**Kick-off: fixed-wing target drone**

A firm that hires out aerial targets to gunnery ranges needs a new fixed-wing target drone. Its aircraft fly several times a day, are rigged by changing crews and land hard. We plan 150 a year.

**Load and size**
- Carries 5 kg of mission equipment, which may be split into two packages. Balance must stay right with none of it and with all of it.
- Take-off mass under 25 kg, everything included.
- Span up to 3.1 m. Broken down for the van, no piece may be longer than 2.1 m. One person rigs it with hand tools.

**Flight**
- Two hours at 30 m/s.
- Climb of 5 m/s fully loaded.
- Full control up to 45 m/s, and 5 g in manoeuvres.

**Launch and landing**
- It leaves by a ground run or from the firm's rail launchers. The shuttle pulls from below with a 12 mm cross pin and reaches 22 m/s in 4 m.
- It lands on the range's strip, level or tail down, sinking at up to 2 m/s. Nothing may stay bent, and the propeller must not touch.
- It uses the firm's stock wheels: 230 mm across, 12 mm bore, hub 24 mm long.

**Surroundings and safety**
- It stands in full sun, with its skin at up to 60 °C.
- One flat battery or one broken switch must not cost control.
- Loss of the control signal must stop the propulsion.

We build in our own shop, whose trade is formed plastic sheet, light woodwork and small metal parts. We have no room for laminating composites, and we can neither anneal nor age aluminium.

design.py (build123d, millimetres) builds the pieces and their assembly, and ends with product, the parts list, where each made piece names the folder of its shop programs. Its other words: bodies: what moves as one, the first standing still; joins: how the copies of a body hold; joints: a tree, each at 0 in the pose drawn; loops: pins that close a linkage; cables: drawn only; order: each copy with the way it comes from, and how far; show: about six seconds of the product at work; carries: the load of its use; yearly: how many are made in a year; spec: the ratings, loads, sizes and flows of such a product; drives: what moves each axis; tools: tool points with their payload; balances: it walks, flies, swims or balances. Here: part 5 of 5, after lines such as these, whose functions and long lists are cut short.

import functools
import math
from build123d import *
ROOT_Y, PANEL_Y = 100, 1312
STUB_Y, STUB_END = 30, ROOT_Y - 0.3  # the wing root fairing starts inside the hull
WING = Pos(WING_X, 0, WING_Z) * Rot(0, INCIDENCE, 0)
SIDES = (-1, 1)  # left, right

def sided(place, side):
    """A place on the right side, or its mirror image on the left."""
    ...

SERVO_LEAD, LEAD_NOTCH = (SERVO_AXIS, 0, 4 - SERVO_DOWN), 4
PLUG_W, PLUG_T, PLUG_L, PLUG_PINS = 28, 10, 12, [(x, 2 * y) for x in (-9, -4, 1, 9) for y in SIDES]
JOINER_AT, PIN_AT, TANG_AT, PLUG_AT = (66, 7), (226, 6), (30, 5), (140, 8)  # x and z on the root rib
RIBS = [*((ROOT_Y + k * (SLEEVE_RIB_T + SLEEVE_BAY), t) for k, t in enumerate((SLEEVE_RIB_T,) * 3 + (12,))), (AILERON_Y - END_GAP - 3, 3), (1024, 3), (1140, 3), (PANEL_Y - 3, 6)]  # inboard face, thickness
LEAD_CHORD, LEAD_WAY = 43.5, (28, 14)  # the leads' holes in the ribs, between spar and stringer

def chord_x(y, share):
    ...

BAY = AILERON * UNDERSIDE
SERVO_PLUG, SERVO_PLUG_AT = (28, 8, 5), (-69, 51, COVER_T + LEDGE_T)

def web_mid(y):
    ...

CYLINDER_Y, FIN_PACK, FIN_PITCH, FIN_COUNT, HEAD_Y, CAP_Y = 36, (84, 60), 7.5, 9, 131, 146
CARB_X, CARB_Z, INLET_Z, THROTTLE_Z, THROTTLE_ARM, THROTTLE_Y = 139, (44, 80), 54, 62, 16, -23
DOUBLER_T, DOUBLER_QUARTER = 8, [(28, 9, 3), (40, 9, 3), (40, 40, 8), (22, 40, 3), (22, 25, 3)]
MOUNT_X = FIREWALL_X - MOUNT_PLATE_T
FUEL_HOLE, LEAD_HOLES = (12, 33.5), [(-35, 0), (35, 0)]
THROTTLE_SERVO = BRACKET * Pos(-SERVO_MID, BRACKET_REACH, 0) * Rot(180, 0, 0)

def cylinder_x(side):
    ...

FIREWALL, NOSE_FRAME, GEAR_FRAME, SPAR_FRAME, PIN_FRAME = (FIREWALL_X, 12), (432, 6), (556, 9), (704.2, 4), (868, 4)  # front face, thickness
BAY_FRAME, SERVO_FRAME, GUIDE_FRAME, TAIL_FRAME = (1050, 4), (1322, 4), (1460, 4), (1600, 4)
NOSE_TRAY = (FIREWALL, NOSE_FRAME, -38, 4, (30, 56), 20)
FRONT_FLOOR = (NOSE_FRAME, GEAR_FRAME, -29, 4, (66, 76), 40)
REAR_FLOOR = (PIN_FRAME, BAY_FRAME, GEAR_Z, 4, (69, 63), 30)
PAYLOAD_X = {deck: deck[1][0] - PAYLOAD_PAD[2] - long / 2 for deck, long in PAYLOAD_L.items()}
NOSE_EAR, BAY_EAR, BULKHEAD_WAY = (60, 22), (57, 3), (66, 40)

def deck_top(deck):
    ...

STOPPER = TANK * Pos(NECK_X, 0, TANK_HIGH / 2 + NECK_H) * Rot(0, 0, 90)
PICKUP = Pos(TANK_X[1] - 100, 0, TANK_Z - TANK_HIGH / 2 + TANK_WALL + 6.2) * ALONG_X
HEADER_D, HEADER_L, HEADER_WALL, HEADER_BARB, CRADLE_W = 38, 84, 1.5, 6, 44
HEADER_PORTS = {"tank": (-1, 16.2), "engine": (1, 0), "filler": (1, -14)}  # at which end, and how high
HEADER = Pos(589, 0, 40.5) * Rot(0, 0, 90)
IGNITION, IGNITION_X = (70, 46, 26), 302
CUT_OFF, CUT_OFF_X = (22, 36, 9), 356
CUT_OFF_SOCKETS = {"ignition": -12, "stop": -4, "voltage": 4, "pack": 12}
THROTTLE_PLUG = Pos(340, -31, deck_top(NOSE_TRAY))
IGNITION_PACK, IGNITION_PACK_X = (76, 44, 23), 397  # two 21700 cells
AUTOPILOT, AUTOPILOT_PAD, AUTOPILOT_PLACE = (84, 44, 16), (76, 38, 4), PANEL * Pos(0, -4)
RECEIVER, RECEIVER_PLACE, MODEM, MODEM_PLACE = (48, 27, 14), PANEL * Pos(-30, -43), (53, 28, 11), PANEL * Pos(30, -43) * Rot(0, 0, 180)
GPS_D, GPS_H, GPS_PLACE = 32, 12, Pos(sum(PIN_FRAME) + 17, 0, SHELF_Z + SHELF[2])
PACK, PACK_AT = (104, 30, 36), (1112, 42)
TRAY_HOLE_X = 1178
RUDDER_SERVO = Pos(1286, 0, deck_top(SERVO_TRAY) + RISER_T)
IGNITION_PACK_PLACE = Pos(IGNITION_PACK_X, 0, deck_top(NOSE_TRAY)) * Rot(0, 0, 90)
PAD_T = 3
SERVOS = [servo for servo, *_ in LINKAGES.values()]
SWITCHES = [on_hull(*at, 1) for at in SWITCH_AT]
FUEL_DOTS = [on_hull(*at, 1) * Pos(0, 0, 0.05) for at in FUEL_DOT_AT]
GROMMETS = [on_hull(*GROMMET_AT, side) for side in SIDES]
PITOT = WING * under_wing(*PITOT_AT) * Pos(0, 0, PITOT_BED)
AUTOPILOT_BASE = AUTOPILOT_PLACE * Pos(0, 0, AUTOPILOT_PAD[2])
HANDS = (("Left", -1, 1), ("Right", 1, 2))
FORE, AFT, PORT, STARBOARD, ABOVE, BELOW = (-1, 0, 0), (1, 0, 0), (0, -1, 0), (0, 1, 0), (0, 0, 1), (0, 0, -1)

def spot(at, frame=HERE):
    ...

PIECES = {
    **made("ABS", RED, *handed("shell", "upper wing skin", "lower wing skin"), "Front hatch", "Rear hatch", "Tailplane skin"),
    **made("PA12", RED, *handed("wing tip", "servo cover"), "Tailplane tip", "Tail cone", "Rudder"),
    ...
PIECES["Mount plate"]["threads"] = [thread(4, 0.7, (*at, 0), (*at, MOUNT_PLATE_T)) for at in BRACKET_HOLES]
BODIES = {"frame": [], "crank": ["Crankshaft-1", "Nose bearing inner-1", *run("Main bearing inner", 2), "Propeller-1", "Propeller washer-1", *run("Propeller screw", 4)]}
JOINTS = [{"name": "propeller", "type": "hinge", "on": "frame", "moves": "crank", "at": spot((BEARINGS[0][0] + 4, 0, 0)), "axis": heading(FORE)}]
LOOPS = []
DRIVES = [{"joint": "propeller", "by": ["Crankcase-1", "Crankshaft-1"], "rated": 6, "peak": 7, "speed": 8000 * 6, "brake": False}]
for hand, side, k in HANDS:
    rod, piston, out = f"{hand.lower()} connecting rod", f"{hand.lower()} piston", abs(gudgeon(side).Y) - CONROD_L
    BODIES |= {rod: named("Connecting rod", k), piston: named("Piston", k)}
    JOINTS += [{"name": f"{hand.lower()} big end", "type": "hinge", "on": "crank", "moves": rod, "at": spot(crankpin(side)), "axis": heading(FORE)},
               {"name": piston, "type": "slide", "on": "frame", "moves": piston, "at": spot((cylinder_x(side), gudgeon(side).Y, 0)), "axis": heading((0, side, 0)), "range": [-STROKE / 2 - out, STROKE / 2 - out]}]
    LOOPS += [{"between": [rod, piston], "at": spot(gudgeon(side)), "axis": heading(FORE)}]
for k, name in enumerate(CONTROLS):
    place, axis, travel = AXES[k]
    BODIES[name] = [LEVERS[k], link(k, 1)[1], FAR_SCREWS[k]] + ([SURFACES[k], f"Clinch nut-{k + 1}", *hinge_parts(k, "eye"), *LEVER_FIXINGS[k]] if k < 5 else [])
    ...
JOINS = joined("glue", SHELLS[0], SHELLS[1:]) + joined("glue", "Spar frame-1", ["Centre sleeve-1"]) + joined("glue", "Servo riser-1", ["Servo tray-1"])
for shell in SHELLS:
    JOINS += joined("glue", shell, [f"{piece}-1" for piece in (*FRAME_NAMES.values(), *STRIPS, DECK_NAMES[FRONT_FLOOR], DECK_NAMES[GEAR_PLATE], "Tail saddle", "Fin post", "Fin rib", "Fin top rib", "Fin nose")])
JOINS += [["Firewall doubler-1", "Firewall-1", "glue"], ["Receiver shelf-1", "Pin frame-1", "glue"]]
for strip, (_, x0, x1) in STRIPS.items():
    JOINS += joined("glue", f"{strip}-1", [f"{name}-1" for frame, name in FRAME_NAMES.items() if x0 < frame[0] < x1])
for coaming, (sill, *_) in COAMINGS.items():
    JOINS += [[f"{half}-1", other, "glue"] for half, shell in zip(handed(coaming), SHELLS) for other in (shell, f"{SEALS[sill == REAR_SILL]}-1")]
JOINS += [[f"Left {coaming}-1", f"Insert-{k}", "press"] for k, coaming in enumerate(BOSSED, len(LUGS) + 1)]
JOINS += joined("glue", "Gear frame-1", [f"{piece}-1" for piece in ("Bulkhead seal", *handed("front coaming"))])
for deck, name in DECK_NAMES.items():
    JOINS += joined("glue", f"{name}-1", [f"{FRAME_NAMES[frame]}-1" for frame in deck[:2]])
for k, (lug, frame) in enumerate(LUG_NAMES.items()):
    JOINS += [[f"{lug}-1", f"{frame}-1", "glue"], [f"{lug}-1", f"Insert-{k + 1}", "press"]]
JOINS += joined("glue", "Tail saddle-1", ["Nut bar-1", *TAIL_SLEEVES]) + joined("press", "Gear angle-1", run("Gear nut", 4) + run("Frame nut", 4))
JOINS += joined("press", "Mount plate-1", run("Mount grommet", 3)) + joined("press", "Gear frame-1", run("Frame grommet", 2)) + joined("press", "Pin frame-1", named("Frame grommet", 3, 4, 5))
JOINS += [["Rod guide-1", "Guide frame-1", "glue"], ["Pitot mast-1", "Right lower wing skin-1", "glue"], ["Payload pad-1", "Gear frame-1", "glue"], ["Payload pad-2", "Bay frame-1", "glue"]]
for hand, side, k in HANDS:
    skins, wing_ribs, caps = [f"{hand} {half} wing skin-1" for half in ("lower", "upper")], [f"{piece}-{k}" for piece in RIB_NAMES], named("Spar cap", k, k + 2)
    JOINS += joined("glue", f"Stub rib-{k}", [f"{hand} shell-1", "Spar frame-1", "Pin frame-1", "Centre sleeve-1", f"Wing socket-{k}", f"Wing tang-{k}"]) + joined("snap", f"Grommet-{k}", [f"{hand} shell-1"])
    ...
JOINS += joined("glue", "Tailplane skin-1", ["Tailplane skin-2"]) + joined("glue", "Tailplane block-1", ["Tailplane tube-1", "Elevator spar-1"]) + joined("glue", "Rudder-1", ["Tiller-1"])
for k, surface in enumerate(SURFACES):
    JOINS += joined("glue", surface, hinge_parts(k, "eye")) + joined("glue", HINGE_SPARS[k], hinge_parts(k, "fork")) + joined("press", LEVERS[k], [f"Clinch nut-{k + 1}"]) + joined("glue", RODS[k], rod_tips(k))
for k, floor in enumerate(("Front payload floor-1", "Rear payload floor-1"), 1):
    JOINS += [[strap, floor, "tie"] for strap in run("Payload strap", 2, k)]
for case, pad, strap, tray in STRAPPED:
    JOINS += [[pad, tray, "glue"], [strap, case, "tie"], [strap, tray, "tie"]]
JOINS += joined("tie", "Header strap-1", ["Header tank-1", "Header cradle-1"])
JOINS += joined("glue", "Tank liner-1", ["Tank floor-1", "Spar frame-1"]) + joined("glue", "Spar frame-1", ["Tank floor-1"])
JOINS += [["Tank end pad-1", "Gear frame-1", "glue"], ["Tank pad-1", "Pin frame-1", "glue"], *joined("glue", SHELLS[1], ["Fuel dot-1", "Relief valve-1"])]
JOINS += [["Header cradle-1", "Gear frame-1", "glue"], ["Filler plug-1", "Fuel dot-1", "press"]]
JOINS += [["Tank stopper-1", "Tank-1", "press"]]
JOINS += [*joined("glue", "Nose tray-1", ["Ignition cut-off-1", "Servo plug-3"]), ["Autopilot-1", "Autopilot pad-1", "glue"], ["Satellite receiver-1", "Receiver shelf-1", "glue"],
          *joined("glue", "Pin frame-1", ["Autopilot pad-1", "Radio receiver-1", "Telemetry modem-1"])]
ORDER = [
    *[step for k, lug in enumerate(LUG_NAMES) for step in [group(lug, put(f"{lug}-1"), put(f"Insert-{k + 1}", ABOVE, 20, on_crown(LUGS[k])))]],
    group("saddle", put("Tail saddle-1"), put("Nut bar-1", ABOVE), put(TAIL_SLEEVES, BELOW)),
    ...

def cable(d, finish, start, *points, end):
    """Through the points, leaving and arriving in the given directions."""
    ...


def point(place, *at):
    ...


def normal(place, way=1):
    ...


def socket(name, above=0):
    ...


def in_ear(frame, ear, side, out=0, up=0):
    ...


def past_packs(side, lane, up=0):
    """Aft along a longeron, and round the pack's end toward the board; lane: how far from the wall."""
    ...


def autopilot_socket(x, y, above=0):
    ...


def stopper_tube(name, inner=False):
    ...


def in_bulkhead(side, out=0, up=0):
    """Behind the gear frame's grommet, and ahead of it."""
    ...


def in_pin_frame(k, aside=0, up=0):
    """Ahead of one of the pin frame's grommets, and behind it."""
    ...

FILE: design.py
def header_port(name):
    end, z = HEADER_PORTS[name]
    return point(HEADER, end * (HEADER_L / 2 + HEADER_BARB), 0, z)


def cut_off_socket(name, above=0):
    return CUT_OFF_X, CUT_OFF_SOCKETS[name], deck_top(NOSE_TRAY) + CUT_OFF[2] - 4 + above


def cut_off_lead(name, across, lane):
    """From one of the autopilot's upper sockets, beside the throttle's lead through both bulkheads; lane: below (-1) or above (1)."""
    up = 1.3 * lane
    return cable(2, SIGNAL, AFT, autopilot_socket(across, 14), autopilot_socket(across, 14, 6), (906 + 2 * lane, across / 2 - 17, 24), (894 + lane, -36, 43 + 2 * up), *in_pin_frame(2, 1.3, up)[::-1],
                 (790, -31, 56 + up), (707, -29, 59 + up), (676, -36, 58 + up), (650, -62, 46 + up), (615, -73, 39 + up), (585, -68, 40 + up), *in_bulkhead(-1, -1.3, up), in_ear(NOSE_FRAME, NOSE_EAR, -1, -2, up),
                 (385, -48, 16 + up), (364, CUT_OFF_SOCKETS[name] - 14, 6 + 2 * up), cut_off_socket(name, 17), cut_off_socket(name), end=BELOW)


def rib_ways(side, count, aft=0):
    return [point(WING, chord_x(y, LEAD_CHORD) + aft, side * (y + t / 2), web_mid(y)) for y, t in RIBS[1:count + 1]]


def plug_ends(place):
    return [point(place, end * SERVO_PLUG[0] / 2, 0, SERVO_PLUG[2] / 2) for end in SIDES]


LEAD, POWER, SIGNAL, HOSE = "orange plastic", "red plastic", "black plastic", "yellow plastic"
CABLES = []
for hand, side, k in HANDS:
    name, bay, y = hand.lower(), WING * sided(BAY, side), lambda at: (at[0], side * at[1], at[2])
    in_bay = lambda *spots: [point(bay, *y(at)) for at in spots]
    plug_front, plug_rear = plug_ends(bay * Pos(*y(SERVO_PLUG_AT)))
    CABLES += [
        cable(3.5, POWER, ABOVE, y((1074, PACK_AT[1], -7)), y((1075, 30, 6)), socket(f"{name} pack", 24), socket(f"{name} pack"), end=BELOW),
        cable(3.2, LEAD, (0, -side, 0), point(WING, PLUG_AT[0], side * (STUB_END - PLUG_L), PLUG_AT[1]), y((785, 66, 39)), *in_pin_frame(k - 1, 1.2 * side), y((910, 68, 27)), y((965, 71, 19)), y((1020, 62, 13)),
              in_ear(BAY_FRAME, BAY_EAR, side, 2.5, 1.5), *past_packs(side, 3.5), (1154, side * 19, -8), socket(f"{name} aileron"), end=BELOW),
        cable(3.2, LEAD, (0, side, 0), point(WING, PLUG_AT[0], side * (ROOT_Y + PLUG_L), PLUG_AT[1]), *rib_ways(side, 5), *in_bay((-80, -28, 15), (-48, -20, 14), (-34, 0, 12), (-33, 38, 12)), plug_rear, end=-Plane(bay).x_dir),
        cable(3.2, LEAD, -Plane(bay).x_dir, plug_front, *in_bay((-102, 42, 22), (-96, 24, 27), (-86, 8, 26.5), (-98, -2, 22), (-106, 16, 14)), point(SERVOS[k - 1], *SERVO_LEAD), end=Plane(bay).x_dir),
        cable(3.2, LEAD, AFT, point(SERVOS[k + 1], *SERVO_LEAD), y((1246, 25, -67)), y((1236, 15, -65)), y((1190, 6, -63)), y((TRAY_HOLE_X, 5, -49)), y((1175, 9, -28)), y((1156, 12, -14)), socket(f"{name} elevator"), end=BELOW),
        cable(5, "black rubber", (0, side, 0), y((320, IGNITION[1] / 2, -14)), point(GROMMETS[k - 1], 0, 0, 0), y((292, 92, -9)), y((245, 118, -12)), y((212, 138, -4)), (cylinder_x(side) + 34, side * (CAP_Y - 2), 0), end=FORE),
    ]
CABLES += [
    cable(3.2, LEAD, AFT, point(RUDDER_SERVO, *SERVO_LEAD), (1307, 0, -63), (1297, 0, -72), (1200, 0, -68), (TRAY_HOLE_X + 3, 0, -49), (1177, 2, -26), (1156, 6.5, -14), socket("rudder"), end=BELOW),
    cable(3.2, LEAD, ABOVE, socket("throttle"), (1153, -8, -2), *past_packs(-1, 7.5, 6)[::-1], in_ear(BAY_FRAME, BAY_EAR, -1, -1.5, -1.5), (1015, -58, 8), (965, -62, 18), (925, -60, 30), (895, -46, 44),
          *in_pin_frame(2, -1.2)[::-1], (790, -36, 56), (707, -34, 59), (677, -42, 58), (652, -67, 46), (615, -78, 39), (585, -72, 40), *in_bulkhead(-1, 1.2), in_ear(NOSE_FRAME, NOSE_EAR, -1, 1.5),
          (398, -54, 2), (374, -42, -24), plug_ends(THROTTLE_PLUG)[1], end=FORE),
    cable(3.2, LEAD, FORE, plug_ends(THROTTLE_PLUG)[0], (308, -33, -25), (286, -35, -4), (sum(FIREWALL), *LEAD_HOLES[0]), (MOUNT_X, *LEAD_HOLES[0]), (228, -36, 0), point(THROTTLE_SERVO, *SERVO_LEAD), end=STARBOARD),
    cable(5, SIGNAL, STARBOARD, point(AUTOPILOT_BASE, AUTOPILOT[0] / 2, 0, AUTOPILOT[2] / 2), (891, 58, -3), (918, 67, 0), (985, 65, 0), (1025, 59, 2), in_ear(BAY_FRAME, BAY_EAR, 1, -1.5, -1.5), *past_packs(1, 8, 7),
          socket("autopilot", 22), socket("autopilot"), end=BELOW),
    cable(2, SIGNAL, ABOVE, socket("switch"), socket("switch", 24), (1109, 36, 6), point(SWITCHES[1], -4.7, 0, -15.5), end=normal(SWITCHES[1])),
    cable(2, SIGNAL, normal(SWITCHES[1], -1), point(SWITCHES[1], 0, 0, -15.5), (1118, 48, 5), point(SWITCHES[2], -2.5, 0, -15.5), end=normal(SWITCHES[2])),
    cable(2, SIGNAL, AFT, point(RECEIVER_PLACE, 14, 0, RECEIVER[2] - 4), (894, -15, -41), (901, -13, -30), autopilot_socket(-10, -14, 7), autopilot_socket(-10, -14), end=FORE),
    cable(2, SIGNAL, AFT, point(MODEM_PLACE, 18, 0, MODEM[2] - 4), (894, 11.5, -41), (901, 10, -30), autopilot_socket(8, -14, 7), autopilot_socket(8, -14), end=FORE),
    cable(2, SIGNAL, STARBOARD, point(GPS_PLACE, 0, GPS_D / 2, 4), (892, 26, 30), (900, 28, 19), autopilot_socket(26, 14, 6), autopilot_socket(26, 14), end=FORE),
    cut_off_lead("stop", -28, -1), cut_off_lead("voltage", -10, 1),
    cable(2.5, POWER, ABOVE, point(IGNITION_PACK_PLACE, 28, -6, PAD_T + IGNITION_PACK[2]), (403, 32, 1), (402, 46, 5), point(SWITCHES[0], 0, 0, -15.5), end=normal(SWITCHES[0])),
    cable(2.5, POWER, normal(SWITCHES[0], -1), point(SWITCHES[0], -4.7, 0, -15.5), (388, 42, 5), (364, 18, -2), cut_off_socket("pack"), end=BELOW),
    cable(2.5, POWER, ABOVE, cut_off_socket("ignition"), (353, -12, -19), (346, -12, -15), (IGNITION_X + IGNITION[0] / 2, -12, -15), end=FORE),
    cable(2, SIGNAL, AFT, (64, 0, -19), (118, 5, -34), (160, 10, -37), (200, 20, -42), (220, 22, -28), (226, 28, -6), (MOUNT_X, *LEAD_HOLES[1]), (sum(FIREWALL), *LEAD_HOLES[1]), (274, 35, -6), (284, IGNITION[1] / 2, -16), end=PORT),
    cable(2, SIGNAL, normal(PITOT, -1), point(PITOT, 0, 0, -12), point(WING, 133, 500, 11), *rib_ways(1, 2, 5)[::-1], point(WING, PLUG_AT[0] + 6, ROOT_Y + PLUG_L, PLUG_AT[1]), end=PORT),
    cable(2, SIGNAL, PORT, point(WING, PLUG_AT[0] - 6, STUB_END - PLUG_L, PLUG_AT[1]), (782, 60, 42), *in_pin_frame(1, -1.6), (896, 44, 36), (911, 20, 28), autopilot_socket(8, 14, 14), autopilot_socket(8, 14), end=FORE),
    cable(5, HOSE, BELOW, stopper_tube("feed", inner=True), point(STOPPER, 0, -24, -50), point(PICKUP, 0, 0, -60), point(PICKUP, 0, 0, -13), end=AFT),
    cable(5, HOSE, PORT, stopper_tube("feed"), (628, -46, 39), (608, -65, 49), header_port("tank"), end=STARBOARD),
    cable(5, HOSE, STARBOARD, header_port("engine"), *in_bulkhead(1), in_ear(NOSE_FRAME, NOSE_EAR, 1), (350, 44, 24), (290, 17, 32), (sum(FIREWALL) + DOUBLER_T, *FUEL_HOLE), (MOUNT_X, *FUEL_HOLE),
          (225, FUEL_HOLE[0], 42), (CARB_X + 30, FUEL_HOLE[0], INLET_Z), end=FORE),
    cable(5, HOSE, STARBOARD, header_port("filler"), point(FUEL_DOTS[0], 0, 0, -16), end=normal(FUEL_DOTS[0])),
    cable(5, HOSE, PORT, stopper_tube("vent"), (655, -42, 40), (668, -20, 46), (664, 22, 43), (622, 50, 37), point(FUEL_DOTS[1], 0, 0, -16), end=normal(FUEL_DOTS[1])),
]

product = {
    "name": "Fixed-wing target drone",
    "yearly": 150,
    "pieces": PIECES,
    "bodies": BODIES,
    "joins": JOINS,
    "joints": JOINTS,
    "loops": LOOPS,
    "drives": DRIVES,
    "balances": True,  # it flies
    "tools": [{"on": "Front payload floor-1", "at": spot((PAYLOAD_X[FRONT_FLOOR], 0, deck_top(FRONT_FLOOR))), "payload_kg": 3}, {"on": "Rear payload floor-1", "at": spot((PAYLOAD_X[REAR_FLOOR], 0, deck_top(REAR_FLOOR))), "payload_kg": 2}],
    "carries": [{"on": ["Front payload floor-1"], "newtons": 30}, {"on": ["Rear payload floor-1"], "newtons": 20}],
    # Servo rail: two 7.4 V 5 Ah packs on XT30 plugs, each through a 20 A fuse and its own diodes on the power board, so that neither can feed the other, and on through two transistors.
    #   They conduct unless the contacts of both main switches, in series, are closed: one broken switch or a broken lead leaves the power on. 3 A on average, for three hours; 8 A in a manoeuvre; 24 A if all six servos stall.
    #   Each servo (4 A at the stall, its own driver and potentiometer) has a 5 A fuse and a three-core 0.5 mm2 lead to a keyed socket on the board:
    #   the ailerons' through the wing plugs and a plug in each bay, the elevators' and the rudder's under the servo tray, the throttle's through a plug on the nose tray and the firewall.
    # 5 V rail: from the servo rail through a 2 A fuse, a diode and a reservoir to a low-dropout step-down converter; 0.8 A drawn, through the ten-core harness to the autopilot.
    #   The harness also brings it each pack's voltage, and takes the six servo pulses back; the autopilot feeds receiver, modem, satellite receiver and, through the right wing plug, the airspeed sensor.
    # Ignition rail: its own 7.4 V 5 Ah pack, 1 A for four hours with a fifth to spare, where the fuel lasts three; through the ignition switch and the optical cut-off in series to the ignition box;
    #   two plug leads, and the Hall sensor's lead. The cut-off reports the pack's voltage to the autopilot on an isolated lead of its own; under 6.8 V the autopilot warns and turns home.
    # Stop: the ignition switch, or the autopilot's line to the cut-off, which opens when the signal is lost; both main switches together cut all servos.
    # Fuel: pickup, stopper, the header tank's top, its filter, and one hose without a joint past the ignition to the carburettor.
    #   The plugged filler fills and drains the bladder through the header tank; air and vapour leave the bladder's neck by the relief valve, which lets none in.
    #   A petrol-proof polyester film, which is not drawn, is bonded into the shells between the frames of the tank bay, and outside wherever filler, relief valve and drains can wet them.
    # Each lead is drawn as one cable, though it has two to ten cores and a plug at its end; each hose is wired onto its barbs
    "cables": CABLES,
    "order": ORDER,
    "show": [
        {"move": {"propeller": 720, "throttle": -30}, "seconds": 1, "steady": True},
        {"move": {"propeller": 2160, "throttle": 35, "left elevator": -18, "right elevator": -18}, "seconds": 1.2, "steady": True},
        {"move": {"propeller": 3600, "left aileron": 20, "right aileron": -20, "rudder": 25, "left elevator": 0, "right elevator": 0}, "seconds": 1.2, "steady": True},
        {"move": {"propeller": 5400, "left aileron": -20, "right aileron": 20, "rudder": -25, "left elevator": 15, "right elevator": 15}, "seconds": 1.5, "steady": True},
        {"move": {"propeller": 6480, "throttle": 0, "left aileron": 0, "right aileron": 0, "rudder": 0, "left elevator": 0, "right elevator": 0}, "seconds": 1.2, "steady": True},
    ],
    "spec": {"grams": 14000, "size": [1890, 2800, None], "volts": 7.4,
             "flows": [{"of": "petrol", "bar": 0.1, "in": spot((0, 0, 5), PICKUP), "out": spot((CARB_X, FUEL_HOLE[0] - 3, INLET_Z)), "bore": 2},
                       {"of": "air", "bar": 0.1, "in": spot((CARB_X, 0, CARB_Z[1] - 2)), "out": spot((CARB_X, 0, CARB_Z[0] - 8)), "open": {"throttle": 35}, "bore": 6}]},
}
